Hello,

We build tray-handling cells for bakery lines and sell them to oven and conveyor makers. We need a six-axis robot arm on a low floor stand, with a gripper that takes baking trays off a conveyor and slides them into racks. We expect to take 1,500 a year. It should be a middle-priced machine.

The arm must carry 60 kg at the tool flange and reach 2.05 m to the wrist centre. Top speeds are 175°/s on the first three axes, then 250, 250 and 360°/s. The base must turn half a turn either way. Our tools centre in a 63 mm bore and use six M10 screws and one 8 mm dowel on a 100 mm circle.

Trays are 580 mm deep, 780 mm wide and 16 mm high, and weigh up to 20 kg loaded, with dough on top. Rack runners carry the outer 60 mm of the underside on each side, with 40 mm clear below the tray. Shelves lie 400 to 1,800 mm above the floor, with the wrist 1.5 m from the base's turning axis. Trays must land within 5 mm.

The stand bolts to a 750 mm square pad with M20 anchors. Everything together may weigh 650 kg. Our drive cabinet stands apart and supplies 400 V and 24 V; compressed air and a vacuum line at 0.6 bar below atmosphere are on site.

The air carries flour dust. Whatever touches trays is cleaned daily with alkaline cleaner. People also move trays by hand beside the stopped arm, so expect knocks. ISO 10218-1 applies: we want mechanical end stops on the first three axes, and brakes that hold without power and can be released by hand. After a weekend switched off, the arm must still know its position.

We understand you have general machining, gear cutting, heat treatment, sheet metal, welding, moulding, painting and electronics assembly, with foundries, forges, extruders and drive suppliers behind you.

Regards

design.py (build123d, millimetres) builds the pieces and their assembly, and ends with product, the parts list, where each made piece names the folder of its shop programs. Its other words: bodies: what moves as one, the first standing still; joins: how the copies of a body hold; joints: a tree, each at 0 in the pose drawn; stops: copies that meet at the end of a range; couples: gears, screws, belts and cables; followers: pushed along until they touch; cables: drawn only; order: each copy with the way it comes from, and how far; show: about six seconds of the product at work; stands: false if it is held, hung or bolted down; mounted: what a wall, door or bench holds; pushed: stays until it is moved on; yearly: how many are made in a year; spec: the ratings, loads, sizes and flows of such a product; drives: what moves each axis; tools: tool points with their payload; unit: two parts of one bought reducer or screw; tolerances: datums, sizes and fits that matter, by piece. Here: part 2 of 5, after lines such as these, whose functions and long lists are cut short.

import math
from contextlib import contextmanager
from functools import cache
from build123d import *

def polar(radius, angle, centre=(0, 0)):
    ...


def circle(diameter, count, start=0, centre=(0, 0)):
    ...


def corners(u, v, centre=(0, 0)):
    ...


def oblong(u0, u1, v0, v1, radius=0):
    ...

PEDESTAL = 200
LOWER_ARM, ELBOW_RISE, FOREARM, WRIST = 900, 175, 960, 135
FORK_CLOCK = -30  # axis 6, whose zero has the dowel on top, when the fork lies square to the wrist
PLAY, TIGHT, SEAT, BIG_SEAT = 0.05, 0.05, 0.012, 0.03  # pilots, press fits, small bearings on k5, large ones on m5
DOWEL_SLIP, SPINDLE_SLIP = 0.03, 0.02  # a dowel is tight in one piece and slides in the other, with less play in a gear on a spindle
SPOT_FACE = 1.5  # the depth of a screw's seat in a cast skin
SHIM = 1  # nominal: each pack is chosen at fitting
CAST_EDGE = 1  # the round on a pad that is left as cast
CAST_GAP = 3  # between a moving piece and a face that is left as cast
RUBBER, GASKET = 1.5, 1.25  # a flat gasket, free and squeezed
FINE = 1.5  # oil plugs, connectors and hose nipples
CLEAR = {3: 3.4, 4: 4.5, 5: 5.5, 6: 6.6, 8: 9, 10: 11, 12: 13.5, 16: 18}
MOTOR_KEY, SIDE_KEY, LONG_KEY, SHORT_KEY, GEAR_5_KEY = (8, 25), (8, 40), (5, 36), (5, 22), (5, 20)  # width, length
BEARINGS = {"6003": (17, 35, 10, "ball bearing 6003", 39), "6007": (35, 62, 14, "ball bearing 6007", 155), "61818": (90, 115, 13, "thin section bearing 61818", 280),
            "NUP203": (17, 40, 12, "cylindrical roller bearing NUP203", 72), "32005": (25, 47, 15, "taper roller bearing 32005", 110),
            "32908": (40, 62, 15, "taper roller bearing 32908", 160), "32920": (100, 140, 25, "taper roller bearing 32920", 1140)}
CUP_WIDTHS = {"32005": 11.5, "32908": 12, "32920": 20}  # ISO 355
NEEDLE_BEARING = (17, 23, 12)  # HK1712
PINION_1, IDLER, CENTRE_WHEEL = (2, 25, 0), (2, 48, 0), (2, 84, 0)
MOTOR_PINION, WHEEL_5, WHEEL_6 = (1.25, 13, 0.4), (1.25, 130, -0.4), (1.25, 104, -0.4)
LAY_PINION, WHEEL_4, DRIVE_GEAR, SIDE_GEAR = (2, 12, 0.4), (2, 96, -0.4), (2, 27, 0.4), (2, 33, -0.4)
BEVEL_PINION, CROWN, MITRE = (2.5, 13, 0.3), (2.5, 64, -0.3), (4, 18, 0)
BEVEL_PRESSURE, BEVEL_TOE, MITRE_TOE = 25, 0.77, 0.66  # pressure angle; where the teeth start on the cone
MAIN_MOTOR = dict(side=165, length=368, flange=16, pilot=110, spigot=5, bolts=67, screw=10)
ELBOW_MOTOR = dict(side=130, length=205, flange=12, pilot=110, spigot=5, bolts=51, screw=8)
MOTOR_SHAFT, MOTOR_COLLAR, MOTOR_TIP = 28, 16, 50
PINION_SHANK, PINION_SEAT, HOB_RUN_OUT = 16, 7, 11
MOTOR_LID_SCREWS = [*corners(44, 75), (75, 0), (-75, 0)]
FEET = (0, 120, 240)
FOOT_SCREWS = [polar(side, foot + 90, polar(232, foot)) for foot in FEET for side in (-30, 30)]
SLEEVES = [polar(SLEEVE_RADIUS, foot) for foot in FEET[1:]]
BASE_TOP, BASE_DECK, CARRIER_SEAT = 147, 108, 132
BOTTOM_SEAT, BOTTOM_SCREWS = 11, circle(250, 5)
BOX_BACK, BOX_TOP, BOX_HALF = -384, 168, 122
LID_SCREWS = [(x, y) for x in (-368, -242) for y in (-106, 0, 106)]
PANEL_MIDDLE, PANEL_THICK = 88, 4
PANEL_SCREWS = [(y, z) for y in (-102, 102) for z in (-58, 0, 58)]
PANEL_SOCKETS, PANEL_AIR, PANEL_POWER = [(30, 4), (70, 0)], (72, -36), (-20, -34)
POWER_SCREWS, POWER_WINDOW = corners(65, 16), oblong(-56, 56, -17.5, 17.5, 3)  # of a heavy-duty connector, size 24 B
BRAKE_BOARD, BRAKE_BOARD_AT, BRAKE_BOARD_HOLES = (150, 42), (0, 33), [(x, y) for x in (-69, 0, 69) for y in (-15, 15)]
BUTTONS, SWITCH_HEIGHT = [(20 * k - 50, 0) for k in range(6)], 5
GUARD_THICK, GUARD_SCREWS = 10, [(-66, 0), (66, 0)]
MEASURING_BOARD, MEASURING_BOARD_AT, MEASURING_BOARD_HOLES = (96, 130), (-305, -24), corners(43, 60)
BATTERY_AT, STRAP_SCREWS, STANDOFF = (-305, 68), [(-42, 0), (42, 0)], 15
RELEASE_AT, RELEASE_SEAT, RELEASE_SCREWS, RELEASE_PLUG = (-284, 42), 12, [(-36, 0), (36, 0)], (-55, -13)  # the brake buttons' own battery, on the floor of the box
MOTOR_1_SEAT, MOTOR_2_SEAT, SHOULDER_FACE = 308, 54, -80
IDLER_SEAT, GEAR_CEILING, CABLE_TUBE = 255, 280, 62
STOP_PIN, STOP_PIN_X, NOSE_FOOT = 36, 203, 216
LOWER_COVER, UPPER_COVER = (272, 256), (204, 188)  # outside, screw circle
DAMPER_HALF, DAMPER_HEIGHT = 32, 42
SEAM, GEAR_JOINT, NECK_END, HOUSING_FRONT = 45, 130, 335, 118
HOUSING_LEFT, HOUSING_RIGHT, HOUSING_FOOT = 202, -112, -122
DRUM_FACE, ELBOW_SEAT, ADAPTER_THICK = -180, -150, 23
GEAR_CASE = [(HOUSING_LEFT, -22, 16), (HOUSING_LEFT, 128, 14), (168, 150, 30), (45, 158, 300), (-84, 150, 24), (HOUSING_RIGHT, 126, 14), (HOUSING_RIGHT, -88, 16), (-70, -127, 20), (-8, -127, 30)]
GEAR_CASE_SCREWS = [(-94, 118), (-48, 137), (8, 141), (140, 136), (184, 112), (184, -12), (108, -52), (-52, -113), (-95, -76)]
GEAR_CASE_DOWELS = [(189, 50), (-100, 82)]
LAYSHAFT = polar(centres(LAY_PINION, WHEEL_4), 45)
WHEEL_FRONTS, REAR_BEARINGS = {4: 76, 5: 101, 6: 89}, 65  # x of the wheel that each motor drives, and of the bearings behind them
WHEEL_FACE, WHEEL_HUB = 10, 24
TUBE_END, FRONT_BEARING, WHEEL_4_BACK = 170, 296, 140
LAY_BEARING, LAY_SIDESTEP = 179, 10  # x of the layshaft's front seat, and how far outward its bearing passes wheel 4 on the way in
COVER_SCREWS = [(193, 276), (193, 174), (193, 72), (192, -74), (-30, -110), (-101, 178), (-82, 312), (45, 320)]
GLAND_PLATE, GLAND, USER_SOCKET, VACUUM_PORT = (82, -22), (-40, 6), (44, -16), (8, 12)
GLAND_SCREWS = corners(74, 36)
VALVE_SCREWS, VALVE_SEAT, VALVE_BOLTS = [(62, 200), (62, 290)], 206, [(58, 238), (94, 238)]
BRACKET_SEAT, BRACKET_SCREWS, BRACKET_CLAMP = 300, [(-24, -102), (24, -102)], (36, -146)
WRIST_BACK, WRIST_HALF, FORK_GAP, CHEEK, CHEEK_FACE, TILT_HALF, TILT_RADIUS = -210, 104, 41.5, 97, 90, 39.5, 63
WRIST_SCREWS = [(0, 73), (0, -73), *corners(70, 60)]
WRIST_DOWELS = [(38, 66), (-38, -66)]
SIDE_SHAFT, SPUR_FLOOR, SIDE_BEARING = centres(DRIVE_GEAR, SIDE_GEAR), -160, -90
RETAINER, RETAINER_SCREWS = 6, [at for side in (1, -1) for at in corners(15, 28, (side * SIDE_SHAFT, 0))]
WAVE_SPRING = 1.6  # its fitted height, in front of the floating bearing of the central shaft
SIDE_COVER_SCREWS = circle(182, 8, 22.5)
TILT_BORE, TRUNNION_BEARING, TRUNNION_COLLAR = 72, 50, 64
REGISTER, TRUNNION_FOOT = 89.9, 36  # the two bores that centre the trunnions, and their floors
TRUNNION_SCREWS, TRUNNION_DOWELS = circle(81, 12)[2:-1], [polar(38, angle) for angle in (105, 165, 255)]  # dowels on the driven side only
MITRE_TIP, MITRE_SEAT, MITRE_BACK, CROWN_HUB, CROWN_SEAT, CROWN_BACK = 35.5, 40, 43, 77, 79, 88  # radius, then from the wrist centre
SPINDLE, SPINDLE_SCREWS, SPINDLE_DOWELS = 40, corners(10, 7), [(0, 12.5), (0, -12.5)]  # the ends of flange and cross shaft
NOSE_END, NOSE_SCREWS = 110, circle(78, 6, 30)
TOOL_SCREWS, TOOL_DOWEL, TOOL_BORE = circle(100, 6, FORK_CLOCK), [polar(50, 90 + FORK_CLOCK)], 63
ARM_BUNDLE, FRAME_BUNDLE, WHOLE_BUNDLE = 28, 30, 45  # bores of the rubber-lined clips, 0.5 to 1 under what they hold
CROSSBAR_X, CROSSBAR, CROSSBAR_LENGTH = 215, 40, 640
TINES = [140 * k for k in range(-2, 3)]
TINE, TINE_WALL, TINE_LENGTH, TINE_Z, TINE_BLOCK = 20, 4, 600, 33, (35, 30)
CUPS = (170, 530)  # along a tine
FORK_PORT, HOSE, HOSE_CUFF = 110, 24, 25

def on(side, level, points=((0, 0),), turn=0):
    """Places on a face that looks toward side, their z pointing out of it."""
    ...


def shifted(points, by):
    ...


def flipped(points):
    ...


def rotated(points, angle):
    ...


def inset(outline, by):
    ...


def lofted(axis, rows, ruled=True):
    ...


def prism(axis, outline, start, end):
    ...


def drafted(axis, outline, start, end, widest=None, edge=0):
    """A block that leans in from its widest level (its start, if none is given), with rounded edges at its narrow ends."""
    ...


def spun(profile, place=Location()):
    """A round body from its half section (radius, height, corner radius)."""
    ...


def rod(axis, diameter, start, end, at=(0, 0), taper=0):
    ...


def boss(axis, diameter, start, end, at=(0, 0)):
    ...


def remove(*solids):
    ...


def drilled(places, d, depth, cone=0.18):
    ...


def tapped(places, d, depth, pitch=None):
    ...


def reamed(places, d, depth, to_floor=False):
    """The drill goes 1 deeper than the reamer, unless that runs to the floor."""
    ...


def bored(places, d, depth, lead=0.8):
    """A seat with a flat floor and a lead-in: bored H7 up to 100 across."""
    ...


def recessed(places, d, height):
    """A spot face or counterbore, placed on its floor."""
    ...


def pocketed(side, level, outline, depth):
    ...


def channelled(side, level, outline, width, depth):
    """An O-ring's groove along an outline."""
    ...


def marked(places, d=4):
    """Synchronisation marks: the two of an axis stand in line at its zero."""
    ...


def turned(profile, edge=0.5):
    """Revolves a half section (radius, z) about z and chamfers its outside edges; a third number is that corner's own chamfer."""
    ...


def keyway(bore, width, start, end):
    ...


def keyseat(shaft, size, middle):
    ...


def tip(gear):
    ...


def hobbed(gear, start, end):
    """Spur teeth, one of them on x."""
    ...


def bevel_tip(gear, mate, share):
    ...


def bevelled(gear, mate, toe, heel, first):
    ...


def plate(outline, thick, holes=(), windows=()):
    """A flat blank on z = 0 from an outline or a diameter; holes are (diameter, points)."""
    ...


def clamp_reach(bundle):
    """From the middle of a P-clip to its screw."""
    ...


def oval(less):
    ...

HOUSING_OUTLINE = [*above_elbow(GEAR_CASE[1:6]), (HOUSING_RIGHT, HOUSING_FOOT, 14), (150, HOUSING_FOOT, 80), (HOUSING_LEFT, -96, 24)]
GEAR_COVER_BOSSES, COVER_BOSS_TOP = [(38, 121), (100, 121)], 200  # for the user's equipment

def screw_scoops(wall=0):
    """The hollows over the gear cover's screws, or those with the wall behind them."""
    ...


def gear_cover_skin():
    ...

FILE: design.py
@cache
def gear_cover_room():
    with BuildPart() as room:
        add(spun([(0, 120), (101, 120), (100, TUBE_END, 1.5), (67, TUBE_END), (67, 192), (62, 192), (62, 204, 3), (84, 210, 10), (80, 280, 10), (62, 287, 3),
                  (62, FRONT_BEARING + 3), (67, FRONT_BEARING + 3), (67, NECK_END + 8), (0, NECK_END + 8)], on("+x", 0)[0]))
        add(prism("x", inset(GEAR_CASE, 14), GEAR_JOINT + 14, 177).cut(rod("x", 168, TUBE_END, 180), *[rod("x", 40, GEAR_JOINT, 180, at) for at in GEAR_CASE_SCREWS]))
        add(drafted("x", [(60, -20, 20), (164, 6, 20), (164, 100, 20), (96, 138, 30), (40, 128, 30), (-60, 110, 20), (-60, 40, 20)], 120, 176, edge=4) - rod("x", 150, TUBE_END, 180))
        add(lofted("x", [(172, [(84, -14, 6), (152, 4, 8), (152, 96, 8), (108, 96, 6), (108, 46, 8), (76, 40, 6)]),
                         (199, [(84, -14, 6), (133, 2, 8), (130, 88, 8), (108, 88, 6), (106, 48, 8), (76, 40, 6)])]))
        add(lofted("x", [(198, [(76, -14, 6), (134, 2, 8), (131, 89, 8), (30, 90, 6), (66, 46, 8)]), (226, [(70, -14, 6), (104, -6, 8), (98, 70, 20), (26, 80, 6), (60, 42, 8)])]))
        remove(*screw_scoops(7))
    return room.part


@cache
def make_gear_cover():
    with BuildPart() as cover:
        add(gear_cover_skin())
        remove(gear_cover_room())
        bored(on("-x", TUBE_END), 140, 25)
        bored(on("+x", NECK_END), 140, NECK_END - FRONT_BEARING)
        recessed(on("-x", LAY_BEARING, [polar(LAY_SIDESTEP / 2, 45, LAYSHAFT)]), 54, LAY_BEARING - TUBE_END)
        bored(on("-x", LAY_BEARING, [LAYSHAFT]), *BEARINGS["NUP203"][1:3], 1)
        recessed(on("-x", LAYSHAFT_END + 1, [LAYSHAFT]), 33, 1)
        drilled(on("-x", GEAR_JOINT, GEAR_CASE_SCREWS), CLEAR[8], 27)
        recessed(on("+x", GEAR_JOINT + 24, GEAR_CASE_SCREWS), 15, 3)
        reamed(on("-x", GEAR_JOINT, GEAR_CASE_DOWELS), 8 + DOWEL_SLIP, 11)
        tapped(on("+x", BRACKET_SEAT, BRACKET_SCREWS), 6, 12)
        tapped(on("+x", COVER_BOSS_TOP, GEAR_COVER_BOSSES), 8, 14)
        marked(on("+z", 84.5, [(NECK_END - 8, 0)]))
    return cover.part


# Facets of the rear cover: a point on each, and the way it looks
UPPER_LOBE = [((SEAM, 195, 200), (-0.03, 1, 0)), ((SEAM, -110, 200), (-0.07, -1, 0)), ((SEAM, 45, 331), (-0.06, 0.065, 1)), ((SEAM, 45, 331), (-0.035, -0.065, 1)),
              ((SEAM, 182, 308), (-0.17, 0.65, 1)), ((SEAM, -96, 311), (-0.08, -0.85, 1)), ((-206, 0, 190), (-1, 0, 0.14)), ((-206, 0, 190), (-1, 0, 0.03)),
              ((-208, 0, 104), (-1, 0, -0.5)), ((SEAM, 0, 60), (-0.04, 0, -1)), ((-196, 188, 176), (-1, 0.3, 0.01)), ((-196, 188, 176), (-1, 0.3, 0.17))]
LOWER_LOBE = [((-120, 254, 0), (0.1, 1, 0)), ((SEAM, -111, 0), (-0.1, -1, 0)), ((SEAM, 0, -121), (-0.1, 0, -1)), ((-112, 0, -56), (-0.5, 0.03, -0.86)),
              ((-112, 0, -56), (-1, 0, -0.42)), ((SEAM, 0, 127), (-0.04, 0, 1)), ((SEAM, 176, -108), (-0.12, 0.5, -1)), ((-146, 245, 68), (-1, 0.12, -0.27)),
              ((-100, 0, 120), (-0.2, 0, 1)), ((SEAM, 196, 136), (-0.15, 0.7, 1))]
COVER_WAIST = [(SEAM + 80, 202), (-50, 199, 40), (-150, 290), (SEAM + 80, 290)]  # (x, y) of the hollow between the seam and the lower lobe's bulge
COVER_NOTCH = [(10, 388), (-124, 296, 20), (-300, 388)]  # (x, z) of the notch in the roof's left edge, at y = 125


def lobe(facets, wall):
    with BuildPart() as body:
        add(prism("x", oblong(-200, 300, -200, 400), -300, SEAM + 40))
        for at, normal in facets:
            split(bisect_by=Plane(at, z_dir=normal).offset(-COVER_EDGE), keep=Keep.BOTTOM)
        offset(amount=COVER_EDGE - wall, kind=Kind.ARC)
    return body.part


def lobes(wall):
    notch = lofted("y", [(y, shifted(inset(COVER_NOTCH, -wall), (0, 0.38 * (125 - y)))) for y in (40, 220)])
    return [lobe(UPPER_LOBE, wall) - notch, lobe(LOWER_LOBE, wall) - prism("z", inset(COVER_WAIST, -wall), -200, 200)]


COVER_FACE, COVER_WALL, COVER_EDGE = SEAM - GASKET, 6, 12
COVER_BOSSES = [(-211, (-66, 130)), (-136, (-70, -14))]  # for the optional signal lamp


@cache
def rear_cover_skin():
    with BuildPart() as skin:
        add(lobes(0))
        add(spun([(0, HOUSING_RIGHT + 2), (124, HOUSING_RIGHT + 2, 3), (124, -92, 6), (90, -66), (0, -66)], on("+y", 0)[0]))  # ear over the elbow drum
        split(bisect_by=Plane.YZ.offset(COVER_FACE - 4), keep=Keep.BOTTOM)
        add(drafted("x", HOUSING_OUTLINE, COVER_FACE, COVER_FACE - 9))
        add([boss("x", 22, seat + 14, seat, at) for seat, at in COVER_BOSSES])
        remove(*[lofted("x", [(COVER_FACE - 10, channel), (end, inset(channel, (end - 30) / 50))]) for channel, end in cover_channels()])
    return skin.part


def cover_channels():
    """The section of each screw's channel, and the x at which it ends; those on the left are short pockets."""
    ways = [(0, -8), (0, -8), (0, -58), (0, -58), (-90, -220), (180, -220), (130, -220), (90, -220)]
    return [(shifted(rotated([(-6, -10, 7), (60, -22, 7), (60, 22, 7), (-6, 10, 7)], angle), at), end) for at, (angle, end) in zip(COVER_SCREWS, ways)]


@cache
def rear_cover_room():
    with BuildPart() as room:
        add(lobes(COVER_WALL))
        remove(*[lofted("x", [(SEAM + 50, inset(channel, -4.5)), (end - COVER_WALL, inset(channel, (end - 30) / 50 - COVER_WALL))]) for channel, end in cover_channels()])
        add(spun([(0, -104), (118, -104, 2), (118, -95, 3), (88, -72), (0, -72)], on("+y", 0)[0]) & prism("y", oblong(-130, 28, -104, 104), -110, -60))
        add(prism("y", [(-96, -96, 95), (SEAM + 20, -96), (SEAM + 20, 96), (-96, 96, 95)], -130, -78))
    return room.part


@cache
def make_rear_cover():
    with BuildPart() as cover:
        add(rear_cover_skin())
        remove(rear_cover_room())
        drilled(on("+x", COVER_FACE, COVER_SCREWS), CLEAR[6], 11)
        for seat, at in COVER_BOSSES:
            tapped(on("-x", seat, [at]), 8, 17)
    return cover.part


def wrist_section(half_width, half_height):
    side = [(half_width - 28, half_height - 2, 18), (half_width, half_height - 28, 18), (half_width, 28 - half_height, 18), (half_width - 28, 2 - half_height, 18)]
    return [(0, half_height), *side, (0, -half_height), *[(-y, z, r) for y, z, r in side[::-1]]]


TUBE_FACE = FOREARM + WRIST_BACK
TUBE_AXIS = on("+x", 0)[0]
TUBE_JOURNALS = [(50 + BIG_SEAT / 2, TUBE_END), (50 + BIG_SEAT / 2, FRONT_BEARING + 25), (55, FRONT_BEARING + 25), (55, NECK_END)]
TUBE_NECK = [(49, TUBE_END), (TUBE_JOURNALS[0][0], TUBE_END + 1), TUBE_JOURNALS[1], (54, FRONT_BEARING + 25), (55, FRONT_BEARING + 27), TUBE_JOURNALS[3], (59, NECK_END)]


@cache
def tube_skin():
    with BuildPart() as skin:
        add(spun([(0, TUBE_END), *TUBE_NECK[:-1], (57.5, NECK_END), (57.5, NECK_END + 2), (84, NECK_END + 2), (83, 372, 30), (66, 412, 80), (60, 520, 600), (58, 686, 30), (80, 728), (0, 728)], TUBE_AXIS))
        flare = lofted("x", [(688, wrist_section(48, 48)), (726, wrist_section(WRIST_HALF - 1, 84)), (TUBE_FACE, wrist_section(WRIST_HALF, 85))])
        for y, z in WRIST_SCREWS:
            flare -= prism("x", shifted(rotated([(-11, -10, 9), (50, -30, 9), (50, 30, 9), (-11, 10, 9)], math.degrees(math.atan2(z, y))), (y, z)), 680, TUBE_FACE - 18)
        add(flare)
        remove(*[prism("x", shifted(rotated([(-11, -10, 9), (50, -30, 9), (50, 30, 9), (-11, 10, 9)], math.copysign(90, z)), (y, z)), 680, TUBE_FACE - 18) for y, z in WRIST_SCREWS[:2]])
    return skin.part


@cache
def tube_room():
    """The core follows the flare, and leaves a wall for the front bearing and a hub for its seal."""
    with BuildPart() as room:
        add(lofted("x", [(698, oblong(-49, 49, -49, 49, 47)), (724, oblong(-86, 86, -50, 50, 48))]))
        add(prism("x", oblong(-86, 86, -50, 50, 48), 724, TUBE_FACE - 20))
        remove(spun([(0, 725), (31, 725), (32, TUBE_FACE - 20), (0, TUBE_FACE - 20)], TUBE_AXIS))
        fillet(room.edges().group_by(Axis.X)[-1], 3)
        add(spun([(0, 130), (30, 130), (30, 205, 10), (41, 220, 20), (41, 346, 6), (73, 350, 6), (73, 370, 20), (59, 410, 80), (53, 520, 600), (51, 706, 6), (22, 706), (22, 790), (0, 790)], TUBE_AXIS))
    return room.part


@cache
def make_tube():
    with BuildPart() as tube:
        add(tube_skin())
        remove(tube_room())
        bored(on("-x", TUBE_END), 66, 6)
        tapped(on("-x", TUBE_END, circle(84, 10)), 8, 17)
        for turn in (0, 180):  # room for the ends of the side shafts
            pocketed("+x", TUBE_FACE, rotated(oblong(38, 92, -36, 36, 26), turn), 12)
        bored(on("+x", TUBE_FACE), *BEARINGS["6007"][1:3])
        bored(on("+x", TUBE_FACE - BEARINGS["6007"][2]), 47, 8, 0.5)
        drilled(on("+x", TUBE_FACE, WRIST_SCREWS), CLEAR[10], 19)
        tapped(on("+x", TUBE_FACE, FRONT_SCREWS), 6, 12)
        reamed(on("+x", TUBE_FACE, WRIST_DOWELS), 8 + DOWEL_SLIP, 11)
        marked(on("+z", 84, [(NECK_END + 8, 0)]))
    return tube.part


COVER_STEP, WRIST_PAD = -104, WRIST_HALF + 3
WRIST_PLUGS = on("+y", WRIST_PAD - 1, [(-128, 36)]) + on("-y", 1 - WRIST_PAD, [(-128, -36)])
VENT_PLUG = on("+y", WRIST_PAD, [(-128, -18)])
FRONT_SCREWS, FRONT_SCREW_SEAT = [(94, 46), (88, 60)], WRIST_BACK + 15  # two more screws of the wrist's joint, in a scoop on its left
SPUR_POCKET = oblong(-SIDE_SHAFT - 36, SIDE_SHAFT + 36, -40, 40, 30)
WRIST_GROOVE = inset(SPUR_POCKET, -3.3)  # holds an O-ring 160 x 2, stretched by 1%


@cache
def wrist_housing_skin():
    with BuildPart() as skin:
        add(lofted("x", [(x, wrist_section(WRIST_HALF, half)) for x, half in ((WRIST_BACK, 85), (-186, 85), (-168, 79), (-20, 78))]))
        for side in (1, -1):
            remove(drafted("y", oblong(COVER_STEP - 1, 0, -100, 100), side * 110, side * CHEEK_FACE))
            remove(drafted("z", oblong(-166, 0, -54, 54, 10), side * 100, side * 48, edge=4))  # room for the flange at the ends of axis 5
        cheek = [(0, CHEEK_FACE), (CHEEK - 0.5, CHEEK_FACE), (CHEEK + 0.4, FORK_GAP, CAST_EDGE), (CHEEK - 2, FORK_GAP)]
        add(spun([*flipped(cheek), *cheek[::-1]], on("+y", 0)[0]))
        add([drafted("y", oblong(-142, -114, -52, 52, 13), side * 96, side * WRIST_PAD, edge=CAST_EDGE) for side in (1, -1)])
        add([drafted("y", oblong(-190, -140, -20, 20, 4), side * 96, side * (WRIST_PAD - 1), edge=CAST_EDGE) for side in (1, -1)])  # rib over each side shaft
        add([drafted("y", oblong(-118, COVER_STEP - 2, -20, 20, 2), side * 96, side * (WRIST_PAD - 1), edge=CAST_EDGE) for side in (1, -1)])
        remove(prism("x", [(120, 36), (89, 38, 7), (77, 64, 7), (80, 100), (120, 100)], FRONT_SCREW_SEAT, -150))
    return skin.part


@cache
def wrist_housing_room():
    with BuildPart() as room:
        add(rod("y", 2 * (TILT_RADIUS + CAST_GAP), -38, 38))
        add(prism("y", [(-54, 10), (-90, 52), (-90, 120), (120, 120), (120, -120), (-90, -120), (-90, -52), (-54, -10)], -FORK_GAP, FORK_GAP))
        for side in ("+y", "-y"):
            add(spun([(0, 30), (52, 30), (52, 63), (66, 63, 2), (67, 50, 3), (82, 50, 3), (82, 68), (80, 71), (80, CHEEK_FACE + 8), (0, CHEEK_FACE + 8)], on(side, 0)[0]))
        add(prism("x", inset(SPUR_POCKET, 3), WRIST_BACK - 8, SPUR_FLOOR - 3))
        add([rod("x", 28, SPUR_FLOOR - 4, end, (y, 0)) for y, end in ((SIDE_SHAFT, -70), (0, -136), (-SIDE_SHAFT, -70))])
        add(drafted("x", oblong(-28, 28, -41, 41, 10), -141, -92, edge=4))  # oil sump
    return room.part


@cache
def make_wrist_housing():
    shafts = [(SIDE_SHAFT, 0), (-SIDE_SHAFT, 0)]
    with BuildPart() as housing:
        add(wrist_housing_skin())
        remove(wrist_housing_room())
        pocketed("-x", WRIST_BACK, SPUR_POCKET, SPUR_FLOOR - WRIST_BACK)
        channelled("-x", WRIST_BACK, WRIST_GROOVE, 2.6, 1.6)
        bored(on("-x", SPUR_FLOOR, shafts), 47, SIDE_BEARING - SPUR_FLOOR, 0.5)
        for d, start, end in ((40.5, SIDE_BEARING, -72), (37, -72, -66), (34, -66, -60.5)):  # steps round the pinion's cone
            recessed(on("-x", end, shafts), d, end - start)
        bored(on("-x", SPUR_FLOOR), 35, 10 + WAVE_SPRING, 1)
        tapped(on("-x", SPUR_FLOOR, RETAINER_SCREWS), 5, 12)
        tapped(on("-x", WRIST_BACK, WRIST_SCREWS), 10, 20)
        reamed(on("-x", WRIST_BACK, WRIST_DOWELS), 8, 10)
        for side, sign in (("+y", 1), ("-y", -1)):
            recessed(on(side, sign * (CHEEK_FACE - 1.6)), 171, 1.6)
            recessed(on(side, sign * 70), 165, CHEEK_FACE - 71.6)  # round the crown wheel
            bored(on(side, sign * (TRUNNION_BEARING + 13)), 115, 13, 0.5)
            bored(on(side, sign * TRUNNION_BEARING), 110, 13, 0.5)
            tapped(on(side, sign * CHEEK_FACE, SIDE_COVER_SCREWS), 5, 14)
        recessed(WRIST_PLUGS, 22, 1)
        tapped(WRIST_PLUGS, 16, 15, FINE)
        drilled(WRIST_PLUGS, 10, 86)  # oil ways
        tapped(VENT_PLUG, 10, 10, 1)
        drilled(VENT_PLUG, 5, 38)
        drilled(on("-x", WRIST_BACK, FRONT_SCREWS), CLEAR[6], FRONT_SCREW_SEAT - WRIST_BACK + 1)
        tapped(on("+y", WRIST_PAD, [(-128, 12), (-128, -36)]) + on("-y", -WRIST_PAD, [(-128, -12), (-128, 36)]), 6, 14)
        marked(on("+x", CHEEK, [(50, 0)]))
    return housing.part


@cache
def tilt_housing_skin():
    side = [(0, TILT_HALF), (51, TILT_HALF), (52, 34), (TILT_RADIUS - 1, 33, 5)]
    with BuildPart() as skin:
        add(spun([*flipped(side), (TILT_RADIUS, 0), *side[::-1]], on("+y", 0, turn=90)[0]))
        add(spun([(0, 40), (36.5, 40), (36.5, 99, 1.5), (45, 100, 2), (45, NOSE_END), (0, NOSE_END)], on("+x", 0, turn=90)[0]))
    return skin.part


@cache
def tilt_housing_room():
    """The mitre gear comes in from the right and slides forward. Its room opens into both trunnion seats."""
    passage, rim, back = MITRE_TIP + 1.5, MITRE_TIP + CAST_GAP, MITRE_BACK - 1 + CAST_GAP
    with BuildPart() as room:
        add(spun([(0, -14), (26, -14), (passage, -3), (passage, 24), (rim, 28), (rim, back - 7), (rim - 7, back), (25, back), (25, 140), (0, 140)], on("+x", 0, turn=90)[0]))
        add([rod("y", TILT_BORE - 6, -60, -3), rod("y", 56, -3, 60)])
        add(spun([(0, -17), (TILT_RADIUS - 13, -17, 6), (TILT_RADIUS - 13, 17, 6), (0, 17)], on("+y", 0)[0]))  # cored out between the trunnions' screws
        add(prism("y", [(0, -19), (36, -19, 4), (41.5, 0, 30), (36, 19, 4), (0, 19)], -60, 60))
    return room.part


REAR_CONE, FRONT_CONE, TILT_CAP = 47, NOSE_END - 18, -50  # where the flange's bearings and the end cap start
CUP_SPACER = (REAR_CONE + BEARINGS["32908"][2], FRONT_CONE - SHIM)
FLANGE_CUPS = (CUP_SPACER[0] - CUP_WIDTHS["32908"], FRONT_CONE + CUP_WIDTHS["32908"])  # the housing's shoulder and the nose cap clamp the cups here
CAGE_BORE = 59  # clears the cage of a 32908


@cache
def make_tilt_housing():
    with BuildPart() as housing:
        add(tilt_housing_skin())
        remove(tilt_housing_room())
        for side, sign in (("+y", 1), ("-y", -1)):
            bored(on(side, sign * TILT_HALF), REGISTER, TILT_HALF - TRUNNION_FOOT, 0.3)
            tapped(on(side, sign * TRUNNION_FOOT, TRUNNION_SCREWS), 5, 9.5)
        reamed(on("+y", TRUNNION_FOOT, TRUNNION_DOWELS), 6 + DOWEL_SLIP, 10)
        recessed(on("-y", 0), TILT_BORE, TRUNNION_FOOT)
        recessed(on("+x", MITRE_SEAT), CAGE_BORE, NOSE_END - MITRE_SEAT)
        bored(on("+x", NOSE_END), 62, NOSE_END - FLANGE_CUPS[0], 0.5)
        bored(on("-x", -TILT_RADIUS), 42, TILT_RADIUS + TILT_CAP)
        recessed(on("-x", -17), 39, -17 - TILT_CAP)  # the way to the mitre gear's screws
        tapped(on("+x", NOSE_END, NOSE_SCREWS), 4, 6.5)
        marked(on("+y", 45, [(NOSE_END - 4.5, 0)]))
    return housing.part


FLAT_COVER = [(COVER_STEP + 2, -76, 8), (-38, -96, 90), (40, -96, 93), (96, -40, 93), (96, 40, 93), (40, 96, 93), (-38, 96, 90), (COVER_STEP + 2, 76, 8)]
SIDE_COVER, SIDE_COVER_SEAT, COVER_PLUG = 18, 8, (-72, 0)


@cache
def side_cover_skin(conical):
    """On z = 0, its face toward the wrist."""
    with BuildPart() as skin:
        if conical:
            cap = [(41, SIDE_COVER + 1), (40, SIDE_COVER + 3, 1), (36, SIDE_COVER + 3), (35, SIDE_COVER + 2), (34, SIDE_COVER + 3), (0, SIDE_COVER + 3)]
            add(spun([(0, 0), (96, 0), (95.5, 9, 4), (72, SIDE_COVER, 8), *cap]))
            remove(drafted("z", oblong(-10, 10, 46, 57, 5), SIDE_COVER + 4, SIDE_COVER - 2))  # dimple under the cap
        else:
            add(drafted("z", FLAT_COVER, 0, SIDE_COVER, edge=5))
        with PolarLocations(math.hypot(*SIDE_COVER_SCREWS[0]), 8, 22.5):
            remove(drafted("z", [(-6.5, -6, 5), (30, -14, 5), (30, 14, 5), (-6.5, 6, 5)], 40, SIDE_COVER_SEAT + SPOT_FACE))
    return skin.part


@cache
def side_cover_room():
    return spun([(0, -4), (80, -4), (79.5, 3, 3), (56, 10, 8), (0, 10)])


def side_cover(conical):
    with BuildPart() as cover:
        add(side_cover_skin(conical))
        remove(side_cover_room())
        drilled(on("-z", 0, SIDE_COVER_SCREWS), CLEAR[5], SIDE_COVER_SEAT + SPOT_FACE + 1)
        recessed(on("+z", SIDE_COVER_SEAT, SIDE_COVER_SCREWS), 11, SPOT_FACE)
        if not conical:
            tapped(on("+z", SIDE_COVER, [COVER_PLUG]), 10, 17, 1)
    return cover.part


@cache
def make_left_wrist_cover():
    return side_cover(True)


@cache
def make_right_wrist_cover():
    return side_cover(False)


def motor_bolts(motor, centre=(0, 0)):
    return corners(motor["bolts"], motor["bolts"], centre)


# ======== Gears and shafts, all along z


@cache
def make_pinion_1():
    with BuildPart() as pinion:
        turned([(MOTOR_SHAFT / 2, 0), (tip(PINION_1), 0), (tip(PINION_1), 21), (21, 21), (21, 35), (MOTOR_SHAFT / 2, 35)])
        keyway(MOTOR_SHAFT, 8, 0, 35)
        hobbed(PINION_1, 0, 21)
    return pinion.part


@cache
def make_idler():
    seat = (BEARINGS["6003"][1] - SEAT) / 2
    with BuildPart() as idler:
        turned([(seat, 0), (26, 0), (26, 2), (tip(IDLER), 2), (tip(IDLER), 20), (26, 20), (26, 22), (seat, 22), (seat, 12), (15, 12, 0.2), (15, 10, 0.2), (seat, 10)])
        hobbed(IDLER, 2, 20)
    return idler.part


@cache
def make_idler_axle():
    """Its tip and cone pick up the idler. The light press ends on the inner rings and the shims between them."""
    top = MOTOR_1_SEAT - IDLER_SEAT - 0.2
    with BuildPart() as axle:
        turned([(0, -14), (6 - SEAT / 2, -14, 1), (6 - SEAT / 2, 0.3), (8.5 - SEAT / 2, 2.8, 0), (8.5 - SEAT / 2, 22), (11.2, 22), (11.2, 26), (12.5 + SEAT / 2, 26), (12.5 + SEAT / 2, top), (0, top)])
        tapped(on("+z", top), 8, 12)  # for a puller
    return axle.part


CENTRE_WHEEL_SCREWS = circle(86, 6)


@cache
def make_centre_wheel():
    with BuildPart() as wheel:
        turned([(36, 0), (tip(CENTRE_WHEEL), 0), (tip(CENTRE_WHEEL), 18), (36, 18)])
        recessed(on("+z", 11, CENTRE_WHEEL_SCREWS), 11, 7)
        drilled(on("+z", 11, CENTRE_WHEEL_SCREWS), CLEAR[6], 12)
        hobbed(CENTRE_WHEEL, 0, 18)
    return wheel.part


def motor_pinion(axis):
    """The motor's maker presses it into the hollow shaft, up to its collar on z = 0, with the rotor backed so that its bearings take no load."""
    end = WHEEL_FRONTS[axis] + 1 - SEAM - PINION_SEAT
    start, shank = end - WHEEL_FACE - 2, (PINION_SHANK + 0.6 * TIGHT) / 2
    body = max(start - HOB_RUN_OUT, 1.5)
    with BuildPart() as pinion:
        turned([(0, -26), (shank, -26), (shank, 0), (11, 0), (11, body), (7.8, body), (7, body + 0.8), (7, start), (tip(MOTOR_PINION), start), (tip(MOTOR_PINION), end), (0, end)])
        hobbed(MOTOR_PINION, start, end)
    return pinion.part


@cache
def make_pinion_4():
    return motor_pinion(4)


@cache
def make_pinion_5():
    return motor_pinion(5)


@cache
def make_pinion_6():
    return motor_pinion(6)


def hub_wheel(gear, bore, hub, length, face):
    """A keyed wheel with a set screw in its hub; the hub's end, on z = 0, bears on a bearing's inner ring."""
    back, land = length - face, bore / 2 + 2.8
    with BuildPart() as wheel:
        turned([(bore / 2, 0), (land, 0, 0.2), (land, 1), (hub / 2, 1), (hub / 2, back), (tip(gear), back), (tip(gear), length), (bore / 2, length)])
        tapped(on("+y", hub / 2, [(0, back / 2)]), 5, (hub - bore) / 2 + 2.5)
        keyway(bore, 5, 0, length)
        hobbed(gear, back, length)
    return wheel.part


WHEEL_5_HUB, GEAR_5_HUB, GEAR_6_HUB, SPUR_FACE = WHEEL_4_BACK - WHEEL_FRONTS[5] + WHEEL_FACE, 24, 24, 12
LAY_SHOULDER, LAYSHAFT_END = REAR_BEARINGS + SHIM + WHEEL_HUB, LAY_BEARING + BEARINGS["NUP203"][2]
HOLLOW_SHAFT = BEARINGS["6007"][0]


@cache
def make_input_wheel():
    return hub_wheel(WHEEL_6, 17, 34, WHEEL_HUB, WHEEL_FACE)


@cache
def make_wheel_5():
    return hub_wheel(WHEEL_5, HOLLOW_SHAFT, 50, WHEEL_5_HUB, WHEEL_FACE)

@cache
def make_drive_gear_5():
    return hub_wheel(DRIVE_GEAR, HOLLOW_SHAFT, 50, GEAR_5_HUB, SPUR_FACE)


@cache
def make_drive_gear_6():
    return hub_wheel(DRIVE_GEAR, 17, 34, GEAR_6_HUB, SPUR_FACE)


@cache
def make_layshaft():
    start, journal, end = REAR_BEARINGS - 10, 8.5 + SEAT / 2, LAYSHAFT_END
    with BuildPart() as shaft:
        turned([(0, start), (journal, start), (journal, LAY_SHOULDER), (10.2, LAY_SHOULDER, 0.2), (10.2, WHEEL_4_BACK - 2), (tip(LAY_PINION), WHEEL_4_BACK - 2),
                (tip(LAY_PINION), TUBE_END - 1), (10.2, TUBE_END - 1), (10.2, LAY_BEARING, 0.2), (journal, LAY_BEARING), (journal, end), (0, end)])
        keyseat(17, SHORT_KEY, LAY_SHOULDER - WHEEL_HUB / 2)
        hobbed(LAY_PINION, WHEEL_4_BACK - 2, TUBE_END - 1)
    return shaft.part


@cache
def make_wheel_4():
    length, (_, seat, width, *_) = TUBE_END - WHEEL_4_BACK, BEARINGS["6007"]
    with BuildPart() as wheel:
        turned([(seat / 2, 0), (tip(WHEEL_4), 0), (tip(WHEEL_4), 26), (58, 26), (58, length - SHIM), (49.9, length - SHIM), (49.9, length, 0.2),
                (33 - PLAY / 2, length), (33 - PLAY / 2, length + 5), (23.5, length + 5), (23.5, width), (seat / 2, width)])
        recessed(on("-z", 10, circle(84, 10)), 15, 10)
        drilled(on("-z", 10, circle(84, 10)), CLEAR[8], length - 9)
        drilled(on("-z", 0, circle(146, 10, 18)), 25, 27)
        hobbed(WHEEL_4, 0, 26)
    return wheel.part


GEAR_5_SEAT, GEAR_6_SEAT = TUBE_FACE, FOREARM + SPUR_FLOOR
SHAFT_5 = (WHEEL_4_BACK - WHEEL_5_HUB, GEAR_5_SEAT + GEAR_5_HUB)
SHAFT_6 = (REAR_BEARINGS - 10, GEAR_6_SEAT + 10)
KEY_INSET, SHAFT_EDGE = 22, 0.5
KEYS_5 = [(LONG_KEY, SHAFT_5[0] + KEY_INSET), (GEAR_5_KEY, GEAR_5_SEAT + 11)]
KEYS_6 = [(SHORT_KEY, SHAFT_6[0] + KEY_INSET), (SHORT_KEY, SHAFT_6[1] - KEY_INSET)]
HOLLOW_STOCK, HOLLOW_WALL, HOLLOW_EDGE = 36, 7, 0.2  # its seals go on over a fitting sleeve
NEEDLE_SEAT, SMALL_SEAL = 37, 3  # depth in each end of the hollow shaft; width of the seal behind each, whose lip faces that end's oil


def drive_shaft(ends, diameter, bore, keys, edge):
    with BuildPart() as shaft:
        with BuildSketch(Plane.XY.offset(ends[0])):
            Circle((diameter + SEAT) / 2)
            if bore:
                Circle(bore / 2, mode=Mode.SUBTRACT)
        extrude(amount=ends[1] - ends[0])
        chamfer(shaft.edges().filter_by(GeomType.CIRCLE).group_by(Edge.radius)[-1], edge)
        for size, middle in keys:
            keyseat(diameter, size, middle)
        if bore:
            reamed(on("-z", ends[0]) + on("+z", ends[1]), NEEDLE_BEARING[1], NEEDLE_SEAT + SMALL_SEAL - 1, to_floor=True)
    return shaft.part


@cache
def make_hollow_shaft():
    return drive_shaft(SHAFT_5, HOLLOW_SHAFT, HOLLOW_STOCK - 2 * HOLLOW_WALL, KEYS_5, HOLLOW_EDGE)


@cache
def make_central_shaft():
    """Each of its wheels sits between a ball bearing and a needle bearing in the hollow shaft."""
    return drive_shaft(SHAFT_6, 17, 0, KEYS_6, SHAFT_EDGE)


SIDE_GEAR_HUB, SIDE_GEAR_START = 52, 13
SIDE_SHAFT_END = SIDE_GEAR_HUB - SPUR_FLOOR - SHIM


@cache
def make_side_gear():
    start, end = SIDE_GEAR_START, SIDE_GEAR_START + SPUR_FACE
    with BuildPart() as gear:
        turned([(12.5, 0), (15, 0, 0.2), (15, 3), (19, 3), (19, start), (tip(SIDE_GEAR), start), (tip(SIDE_GEAR), end), (19, end),
                (19, SIDE_GEAR_HUB - 3), (15, SIDE_GEAR_HUB - 3), (15, SIDE_GEAR_HUB, 0.2), (12.5, SIDE_GEAR_HUB)])
        keyway(25, SIDE_KEY[0], 0, SIDE_GEAR_HUB)
        hobbed(SIDE_GEAR, start, end)
    return gear.part


@cache
def make_bevel_pinion():
    toe, heel, journal = bevel_tip(BEVEL_PINION, CROWN, BEVEL_TOE), bevel_tip(BEVEL_PINION, CROWN, 1), 12.5 + SEAT / 2
    collar = SIDE_BEARING + SHIM
    with BuildPart() as pinion:
        turned([(0, 1 - SIDE_SHAFT_END), (journal, 1 - SIDE_SHAFT_END), (journal, collar), (15, collar, 0.2), (15, collar + 3, 1), (12.5, collar + 3), (12.5, heel[1]), heel, toe, (0, toe[1])])
        tapped(on("-z", 1 - SIDE_SHAFT_END), 6, 14)
        keyseat(25, SIDE_KEY, SIDE_GEAR_HUB / 2 - SIDE_SHAFT_END)
        bevelled(BEVEL_PINION, CROWN, BEVEL_TOE - 0.03, 1.02, 180 / BEVEL_PINION[1])
    return pinion.part


def spindle_end(side, level):
    """Four screws clamp a gear to it, and two dowels pin it."""
    tapped(on(side, level, SPINDLE_SCREWS), 8, 18)
    reamed(on(side, level, SPINDLE_DOWELS), 8, 10, to_floor=True)


def spindle_holes(side, level, thick):
    drilled(on(side, level, SPINDLE_SCREWS), CLEAR[8], thick + 1)
    reamed(on(side, level, SPINDLE_DOWELS), 8 + SPINDLE_SLIP, thick + 1)


@cache
def make_crown_wheel():
    """The outer holes fit the left trunnion, the inner ones the cross shaft."""
    toe, heel = bevel_tip(CROWN, BEVEL_PINION, BEVEL_TOE), bevel_tip(CROWN, BEVEL_PINION, 1)
    hub, seat, back = (SIDE_SHAFT - y for y in (CROWN_HUB, CROWN_SEAT, CROWN_BACK))
    pilot = (SPINDLE + 2 * SEAT) / 2
    with BuildPart() as wheel:
        turned([(0, back), (heel[0], back), heel, toe, (toe[0] - 2, hub), (pilot, hub, 0.3), (pilot, seat), (0, seat)])
        drilled(on("-z", back, flipped(TRUNNION_SCREWS)), CLEAR[5], hub - back + 1)
        reamed(on("-z", back, TRUNNION_DOWELS), 6 + DOWEL_SLIP, hub - back + 1)
        spindle_holes("-z", back, seat - back)
        bevelled(CROWN, BEVEL_PINION, BEVEL_TOE - 0.04, 1.03, 0)
    return wheel.part


MITRE_FACE = 27  # the floor inside the teeth


def mitre_blank():
    toe, heel = bevel_tip(MITRE, MITRE, MITRE_TOE), bevel_tip(MITRE, MITRE, MITRE_TIP / bevel_tip(MITRE, MITRE, 1)[0])
    return [(24, 1 - MITRE_BACK), (30, 1 - MITRE_BACK, 0), (MITRE_TIP, -36.5, 0), heel, toe, (toe[0] - 1, toe[1], 0), (19.5, -MITRE_FACE), (0, -MITRE_FACE)]


def mitre_teeth():
    bevelled(MITRE, MITRE, MITRE_TOE - 0.08, 1.06, 0)


@cache
def make_mitre_gear():
    pilot, hub = (SPINDLE + 2 * SEAT) / 2, SHIM - REAR_CONE
    with BuildPart() as gear:
        turned([(0, -MITRE_SEAT), (pilot, -MITRE_SEAT), (pilot, hub), (24, hub, 0.2), *mitre_blank()])
        spindle_holes("+z", -MITRE_FACE, MITRE_SEAT - MITRE_FACE)
        mitre_teeth()
    return gear.part


@cache
def make_cross_shaft():
    journal = (SPINDLE + SEAT) / 2
    with BuildPart() as shaft:
        turned([(0, -CROWN_SEAT), (journal, -CROWN_SEAT), (journal, 1 - MITRE_BACK), *mitre_blank()[1:]])
        spindle_end("-z", -CROWN_SEAT)
        mitre_teeth()
    return shaft.part


def ring(bore, outside, length, edge=0.3):
    with BuildPart() as piece:
        turned([p[:2] for p in oblong(bore / 2, outside / 2, 0, length)], edge)
    return piece.part


@cache
def make_bearing_spacer():
    return ring(25.4, 32, SIDE_BEARING - SPUR_FLOOR - SHIM - 2 * BEARINGS["32005"][2])


@cache
def make_cup_spacer():
    return ring(55, 61.8, CUP_SPACER[1] - CUP_SPACER[0])


@cache
def make_end_washer():
    return ring(CLEAR[6], 33, 4)


@cache
def make_bearing_retainer():
    with BuildPart() as retainer:
        plate(inset(SPUR_POCKET, 2), RETAINER, [(40, [(-SIDE_SHAFT, 0), (0, 0), (SIDE_SHAFT, 0)]), (CLEAR[5] + 0.5, RETAINER_SCREWS)])
    return retainer.part


# The seal's track is a tenth under the bearing's seat, so that the ring passes it untouched. Its end is the spigot that enters the tilt housing
TRUNNION_TRACK, TRUNNION_SEAT = REGISTER - SEAT, 90 + SEAT
TRUNNION = [(TRUNNION_TRACK / 2, TRUNNION_FOOT, 0.7), (TRUNNION_TRACK / 2, TRUNNION_BEARING - 1), (TRUNNION_SEAT / 2, TRUNNION_BEARING, 0), (TRUNNION_SEAT / 2, TRUNNION_COLLAR), (49, TRUNNION_COLLAR)]
TRUNNION_FLANGE = 68
CROSS_CUPS = (MITRE_BACK + 15, CROWN_HUB - SHIM - 15)  # the shoulder between the cross shaft's bearings


@cache
def make_left_trunnion():
    pilot = (SPINDLE - PLAY / 2) / 2
    with BuildPart() as trunnion:
        turned([(0, CROWN_HUB - 5), (31, CROWN_HUB - 5), (31, TRUNNION_FOOT), *TRUNNION, (49, CROWN_HUB), (pilot, CROWN_HUB), (pilot, CROWN_SEAT - 0.2, 0.3), (0, CROWN_SEAT - 0.2)])
        drilled(on("+z", CROWN_HUB, TRUNNION_SCREWS), CLEAR[5], CROWN_HUB - TRUNNION_FOOT + 1)
        reamed(on("+z", CROWN_HUB, flipped(TRUNNION_DOWELS)), 6, 10)
        reamed(on("-z", TRUNNION_FOOT, flipped(TRUNNION_DOWELS)), 6, 11)
    return trunnion.part


@cache
def make_right_trunnion():
    (inner, outer), end = CROSS_CUPS, CROWN_HUB - 2
    with BuildPart() as trunnion:
        turned([(TILT_BORE / 2, TRUNNION_FOOT + 1, 0), (TILT_BORE / 2, TRUNNION_FOOT, 0.2), *TRUNNION, (49, TRUNNION_FLANGE), (35, TRUNNION_FLANGE), (35, end), (31, end), (31, outer), (27.5, outer), (27.5, inner), (31, inner), (31, MITRE_BACK - 1, 0)])
        drilled(on("+z", TRUNNION_FLANGE, TRUNNION_SCREWS), CLEAR[5], TRUNNION_FLANGE - TRUNNION_FOOT + 1)
    return trunnion.part


@cache
def make_nose_cap():
    """Its flange stands 0.2 off the nose, on sealant, so that its screws clamp the cups."""
    spigot, cup = 31 - PLAY / 2, FLANGE_CUPS[1] - NOSE_END
    with BuildPart() as cap:
        turned([(27, -2), (CAGE_BORE / 2, -2), (CAGE_BORE / 2, cup, 0.2), (spigot, cup, 0.2), (spigot, 0.2), (45, 0.2), (45, 9, 1), (31, 9), (31, 2), (27, 2)])
        recessed(on("+z", 4.5, NOSE_SCREWS), 8, 4.5)
        drilled(on("+z", 4.5, NOSE_SCREWS), CLEAR[4], 5.5)
        marked(on("+x", 45, [(0, 4)]))
    return cap.part


FLANGE_BACK, FLANGE_TRACK = WRIST - 15, 48


@cache
def make_tool_flange():
    journal, shoulder = (SPINDLE + SEAT) / 2, FRONT_CONE + BEARINGS["32908"][2]
    with BuildPart() as flange:
        turned([(0, MITRE_SEAT), (journal, MITRE_SEAT), (journal, shoulder), (FLANGE_TRACK / 2, shoulder), (FLANGE_TRACK / 2, FLANGE_BACK), (62.5, FLANGE_BACK, 1), (62.5, WRIST, 1),
                (TOOL_BORE / 2, WRIST), (TOOL_BORE / 2, WRIST - 8), (29, WRIST - 8), (29, WRIST - 9), (0, WRIST - 9)])
        tapped(on("+z", WRIST, rotated(TOOL_SCREWS, -90)), 10, 18)
        reamed(on("+z", WRIST, rotated(TOOL_DOWEL, -90)), 8, 8)
        drilled(on("+z", WRIST - 9), 5, 4)
        spindle_end("-z", MITRE_SEAT)
        marked([Rot(0, 0, FORK_CLOCK) * on("-y", -62.5, [(0, FLANGE_BACK + 5)])[0]])
    return flange.part


# ======== Other machined, cut and moulded pieces


@cache
def make_guide_sleeve():
    with BuildPart() as sleeve:
        turned([(9, -15), (17.5 + TIGHT / 2, -15), (17.5 + TIGHT / 2, -2, 0), (17, -2), (17, 1), (17.5 - PLAY / 2, 1, 0), (17.5 - PLAY / 2, 14, 1), (9, 14)])
    return sleeve.part


@cache
def make_cable_tube():
    """Lines the harness's way through axis 1: greased, with flared mouths. Its top is hardened and ground for the seal."""
    foot, top, seat, track = BASE_DECK - CARRIER_SEAT - 3, 158, (CABLE_TUBE + BIG_SEAT) / 2, CABLE_TUBE / 2
    with BuildPart() as tube:
        turned([(30, foot, 0), (seat, foot, 0.6), (seat, -4), (38, -4, 0.3), (38, -1.6, 0), (35.5, -1.6), (35.5, 0, 0.2), (track, 0), (track, top, 0.6), (30, top, 0),
                (28.7, top - 2, 0), (28, top - 6, 0), (28, foot + 6, 0), (28.7, foot + 2, 0)])
    return tube.part


@cache
def make_stop_pin():
    """Hangs on its axle, on z = 0. The base's lug swings it against the wall of its pocket, which stops axis 1 just past half a turn either way."""
    with BuildPart() as pin:
        turned([(0, -92), (STOP_PIN / 2, -92, 2), (STOP_PIN / 2, 14, 2), (0, 14)])
        drilled(on("+x", STOP_PIN / 2), 12.1, STOP_PIN + 1)
    return pin.part


ADAPTER_SCREWS = circle(166, 4)
ADAPTER_PLUGS = [Rot(0, 0, turn) * on("-x", -92, [(0, 10)])[0] for turn in (-22, 22)]  # fill and drain of axis 3


@cache
def make_motor_adapter():
    pilot = 70 - PLAY / 2
    with BuildPart() as adapter:
        turned([(40, -5.8), (pilot, -5.8, 0.4), (pilot, -4.2, 0), (68.4, -4.2), (68.4, -1.5), (pilot, -1.5, 0), (pilot, 0),
                (92, 0), (92, ADAPTER_THICK), (55, ADAPTER_THICK), (55, ADAPTER_THICK - 7.4), (40, ADAPTER_THICK - 7.4)], 0.8)
        drilled(on("+z", ADAPTER_THICK, ADAPTER_SCREWS), CLEAR[8], ADAPTER_THICK + 1)
        tapped(on("+z", ADAPTER_THICK, motor_bolts(ELBOW_MOTOR)), 8, 15)
        tapped(ADAPTER_PLUGS, 10, 10, 1)
        drilled(ADAPTER_PLUGS, 6, 54)
    return adapter.part


@cache
def make_bottom_cover():
    with BuildPart() as cover:
        plate(268, 4, [(CLEAR[6], BOTTOM_SCREWS)])
    return cover.part


def hub_cover(sizes):
    with BuildPart() as cover:
        plate(sizes[0], 4, [(CLEAR[6], circle(sizes[1], 4, 45) + [(clamp_reach(ARM_BUNDLE), 0)])])
    return cover.part


@cache
def make_shoulder_cover():
    return hub_cover(LOWER_COVER)


@cache
def make_elbow_cover():
    return hub_cover(UPPER_COVER)


@cache
def make_motor_lid():
    with BuildPart() as lid:
        plate(octagon(MAIN_MOTOR), 4, [(CLEAR[4], MOTOR_LID_SCREWS)])
    return lid.part


@cache
def make_base_lid():
    with BuildPart() as lid:
        plate(oblong(-402, -230, -BOX_HALF - 2, BOX_HALF + 2, 6), 4, [(CLEAR[6], LID_SCREWS)])
        tapped(on("+z", 4, shifted(MEASURING_BOARD_HOLES, MEASURING_BOARD_AT) + shifted(STRAP_SCREWS, BATTERY_AT)), 3, 5)
    return lid.part


@cache
def make_connector_plate():
    with BuildPart() as panel:
        plate(oblong(-111, 111, -70, 70, 8), PANEL_THICK, [(CLEAR[6], PANEL_SCREWS), (10, shifted(BUTTONS, BRAKE_BOARD_AT))], [shifted(POWER_WINDOW, PANEL_POWER)])
        tapped(on("+z", PANEL_THICK, PANEL_SOCKETS[:1]), 20, 7, FINE)
        tapped(on("+z", PANEL_THICK, [PANEL_SOCKETS[1], PANEL_AIR]), 16, 7, FINE)
        tapped(on("+z", PANEL_THICK, shifted(POWER_SCREWS, PANEL_POWER) + shifted(GUARD_SCREWS, BRAKE_BOARD_AT)), 4, 5.5)
        tapped(on("+z", PANEL_THICK, shifted(BRAKE_BOARD_HOLES, BRAKE_BOARD_AT)), 3, 5)
    return panel.part


@cache
def make_button_guard():
    """Each brake button lies 6 deep in a well of its own, where only a fingertip reaches it."""
    with BuildPart() as guard:
        plate(oblong(-74, 74, -12, 12, 5), GUARD_THICK)
        drilled(on("+z", GUARD_THICK, BUTTONS), 16, GUARD_THICK + 1)
        drilled(on("+z", GUARD_THICK, GUARD_SCREWS), CLEAR[4], GUARD_THICK + 1)
    return guard.part


@cache
def make_gland_plate():
    with BuildPart() as cover:
        plate(oblong(-83, 83, -45, 45, 9), 4, [(CLEAR[6], GLAND_SCREWS), (40.5, [GLAND])])
        tapped(on("+z", 4, [USER_SOCKET]), 20, 7, FINE)
        tapped(on("+z", 4, [VACUUM_PORT]), 16, 7, FINE)
        tapped(on("+z", 4, circle(58, 3, 60, GLAND)), 4, 5.5)
    return cover.part


@cache
def make_harness_bracket():
    with BuildPart() as bracket:
        plate([(-40, -92, 5), (36, -92, 5), (52, -150, 10), (-40, -172, 5)], 4, [(CLEAR[6], BRACKET_SCREWS + [BRACKET_CLAMP]), (6, [(-26, -126), (-26, -142), (-26, -158)])])
    return bracket.part


@cache
def make_valve_plate():
    with BuildPart() as bracket:
        plate(flipped([(48, 184, 6), (108, 184, 6), (108, 254, 6), (80, 304, 6), (48, 304, 6)]), 10)
        recessed(on("+z", 4, flipped(VALVE_SCREWS)), 15, 6)
        drilled(on("+z", 4, flipped(VALVE_SCREWS)), CLEAR[8], 4.5)
        tapped(on("+z", 10, flipped(VALVE_BOLTS)), 6, 12)
    return bracket.part


BATTERY, RELEASE_BATTERY = (56, 36, 20), (56, 56, 37)
STRAP, STRAP_BEND, STRAP_HALF = 1, 1, 8


def strap_over(battery, holes):
    a, h, t, r, end = battery[0] / 2 + 1, battery[2], STRAP, STRAP_BEND, holes[1][0] + 8
    half = [(a, h, r), (a, 0, r + t), (end, 0, 0), (end, t, 0), (a + t, t, r), (a + t, h + t, r + t)]
    with BuildPart() as strap:
        add(prism("y", half + [(-x, z, bend) for x, z, bend in half[::-1]], -STRAP_HALF, STRAP_HALF))
        with Locations(*holes):
            Hole(CLEAR[3] / 2)
    return strap.part


@cache
def make_battery_strap():
    return strap_over(BATTERY, STRAP_SCREWS)


@cache
def make_release_strap():
    return strap_over(RELEASE_BATTERY, RELEASE_SCREWS)


def bare_board(size, holes):
    with BuildPart() as board:
        plate(oblong(-size[0] / 2, size[0] / 2, -size[1] / 2, size[1] / 2), 1.6, [(3.2, holes)])
    return board.part


@cache
def make_brake_release_board():
    return bare_board(BRAKE_BOARD, BRAKE_BOARD_HOLES)


@cache
def make_measuring_board():
    return bare_board(MEASURING_BOARD, MEASURING_BOARD_HOLES)


@cache
def make_cover_gasket():
    with BuildPart() as gasket:
        plate(inset(HOUSING_OUTLINE, 0.5), RUBBER, [(CLEAR[6], COVER_SCREWS)], [inset(HOUSING_OUTLINE, 20), oblong(HOUSING_RIGHT - 5, HOUSING_RIGHT + 30, -96, 96)])
    return gasket.part


def flat_gasket(outline, size, holes, window):
    with BuildPart() as gasket:
        plate(outline, RUBBER, [(CLEAR[size], holes)], [window])
    return gasket.part


@cache
def make_lid_gasket():
    return flat_gasket(oblong(-378, -232, -118, 118, 10), 6, LID_SCREWS, oblong(-359, -251, -97, 97, 6))


@cache
def make_panel_gasket():
    return flat_gasket(oblong(-110, 110, -69, 69, 8), 6, PANEL_SCREWS, oblong(-93, 93, -59, 59, 8))


@cache
def make_gland_gasket():
    return flat_gasket(oblong(-83, 83, -45, 45, 9), 6, GLAND_SCREWS, oblong(-76, 76, -40, 40, 32))


@cache
def make_motor_gasket():
    return flat_gasket(octagon(MAIN_MOTOR), 4, MOTOR_LID_SCREWS, inset(octagon(MAIN_MOTOR), 14))


@cache
def make_drum_seal():
    """Foam strip between the elbow drum and the rear cover; its ends are drawn as the cover's rim flattens them."""
    with BuildPart() as strip:
        add(spun(oblong(99, 116, 0, 4.4)))
        remove(prism("z", oblong(COVER_FACE - 10, 130, -130, 130), 1.4, 5), prism("z", oblong(SEAM - RUBBER, 130, -130, 130), 0, 5))
    return strip.part


@cache
def make_damper():
    """Its nose meets a lug, and its back bears on the wall of its pocket."""
    with BuildPart() as damper:
        add(drafted("z", [(-DAMPER_HALF, -18, 5), (8, -24, 5), (DAMPER_HALF, -12, 5), (DAMPER_HALF, 12, 5), (8, 24, 5), (-DAMPER_HALF, 18, 5)], 0, DAMPER_HEIGHT, edge=3))
        remove(spun([(0, 0), (3.75, 0), (3.95, 10.5), (6, 10.5), (7, DAMPER_HEIGHT), (0, DAMPER_HEIGHT)]))
    return damper.part


@cache
def make_front_pad():
    with BuildPart() as pad:
        add(drafted("z", oblong(-27, 27, -27, 27, 8), 0, 8, edge=3))
        remove(spun([(0, 0), (3.8, 0), (3.9, 4.4), (7, 4.4), (7.2, 8), (0, 8)]))
    return pad.part


@cache
def make_oval_cover():
    with BuildPart() as cover:
        add(drafted("z", oval(0), 0, 4, edge=1.5))
        add(lofted("z", [(0, oval(5.4)), (-9, oval(5.6)), (-11, oval(7))]))
        remove(drafted("z", oval(10), -11, 0))
    return cover.part


# ---- Pedestal
PEDESTAL_PLATE, PEDESTAL_FOOT, PEDESTAL_TUBE, PEDESTAL_EDGE = 23, 25, (406.4, 8), 1.5
PEDESTAL_WINDOWS, ANCHOR_HOLE, ANCHORS = (340, 300), 24, corners(280, 280) + circle(560, 4)


@cache
def make_pedestal_foot():
    with BuildPart() as foot:
        plate(oblong(-330, 330, -330, 330, 40), PEDESTAL_FOOT, [(PEDESTAL_WINDOWS[0], [(0, 0)])])
        chamfer(foot.faces().sort_by(Axis.Z)[-1].outer_wire().edges(), PEDESTAL_EDGE)
        drilled(on("+z", PEDESTAL_FOOT, ANCHORS), ANCHOR_HOLE, PEDESTAL_FOOT + 1)  # for M20 floor anchors
    return foot.part


@cache
def make_pedestal_tube():
    with BuildPart() as tube:
        with BuildSketch():
            Circle(PEDESTAL_TUBE[0] / 2)
            Circle(PEDESTAL_TUBE[0] / 2 - PEDESTAL_TUBE[1], mode=Mode.SUBTRACT)
        extrude(amount=PEDESTAL - PEDESTAL_PLATE - PEDESTAL_FOOT)
    return tube.part


@cache
def make_pedestal_top():
    with BuildPart() as top:
        plate([p for foot in FEET for p in rotated([(285, -80, 30), (285, 80, 30), (*polar(250, 60), 200)], foot)], PEDESTAL_PLATE, [(PEDESTAL_WINDOWS[1], [(0, 0)])])
        chamfer([edge for face in top.faces().filter_by(Plane.XY) for edge in face.outer_wire().edges()], PEDESTAL_EDGE)
        bored(on("+z", PEDESTAL_PLATE, SLEEVES), 35, 15)
        tapped(on("+z", PEDESTAL_PLATE, FOOT_SCREWS), 16, PEDESTAL_PLATE + 4)
    return top.part


# ---- Fork
FORK_PLATE, FORK_WALL, STEM = 12, 4, 50


@cache
def make_fork_plate():
    with BuildPart() as adapter:
        turned([(15, -6), ((TOOL_BORE - PLAY) / 2, -6), ((TOOL_BORE - PLAY) / 2, 0), (62.5, 0), (62.5, FORK_PLATE), (15, FORK_PLATE)], 1)
        drilled(on("+z", FORK_PLATE, TOOL_SCREWS), CLEAR[10], FORK_PLATE + 1)
        drilled(on("-z", 0, TOOL_DOWEL), 8.1, 8.6)
    return adapter.part


def box_tube(width, height, start, end):
    with BuildSketch(Plane.XY.offset(start)) as section:
        RectangleRounded(width, height, FORK_WALL + 1)
        RectangleRounded(width - 2 * FORK_WALL, height - 2 * FORK_WALL, 1, mode=Mode.SUBTRACT)
    extrude(section.sketch, end - start)


STEM_LENGTH = CROSSBAR_X - CROSSBAR / 2 - WRIST - FORK_PLATE


@cache
def make_fork_stem():
    with BuildPart() as stem:
        box_tube(STEM, CROSSBAR, 0, STEM_LENGTH)
    return stem.part


@cache
def make_crossbar():
    with BuildPart() as bar:
        box_tube(CROSSBAR, CROSSBAR, -CROSSBAR_LENGTH / 2, CROSSBAR_LENGTH / 2)
        drilled(on("+y", CROSSBAR / 2, [(0, y) for y in TINES]), 10, FORK_WALL + 1)
        tapped(on("-x", -CROSSBAR / 2, [(0, -FORK_PORT)]), 16, FORK_WALL + 3, FINE)
    return bar.part


@cache
def make_crossbar_cap():
    with BuildPart() as cap:
        plate(inset(oblong(-CROSSBAR / 2, CROSSBAR / 2, -CROSSBAR / 2, CROSSBAR / 2, 5), 1), 3)
    return cap.part


@cache
def make_tine_block():
    height = TINE_Z - CROSSBAR / 2
    with BuildPart() as block:
        Box(*TINE_BLOCK, 2 * height, align=(Align.CENTER, Align.CENTER, Align.MIN))
        recessed(on("+x", 5, [(0, height)]), TINE + 0.5, 12.5)
        drilled(on("+x", 5, [(0, height)]), 10, 14)
        drilled(on("-z", 0, [(-3, 0)]), 9, height)
    return block.part


@cache
def make_tine():
    with BuildPart() as tine:
        with BuildSketch():
            Circle(TINE / 2)
            Circle(TINE / 2 - TINE_WALL, mode=Mode.SUBTRACT)
        extrude(amount=TINE_LENGTH)
        tapped(on("+y", TINE / 2, [(0, along) for along in CUPS]), 5, TINE_WALL + 2)
    return tine.part


@cache
def make_tine_tip():
    spigot = TINE / 2 - TINE_WALL - 0.2
    with BuildPart() as nose:
        turned([(0, -4), (spigot, -4), (spigot, 0), (TINE / 2, 0), (TINE / 2, 5, 0), (6, 10), (0, 10)])
    return nose.part


# ======== Bought parts


def hexagon(flats, start, end):
    return prism("z", circle(flats / math.cos(math.pi / 6), 6), start, end)


def round_part(*profiles):
    with BuildPart() as piece:
        add([spun(profile) for profile in profiles])
    return piece.part
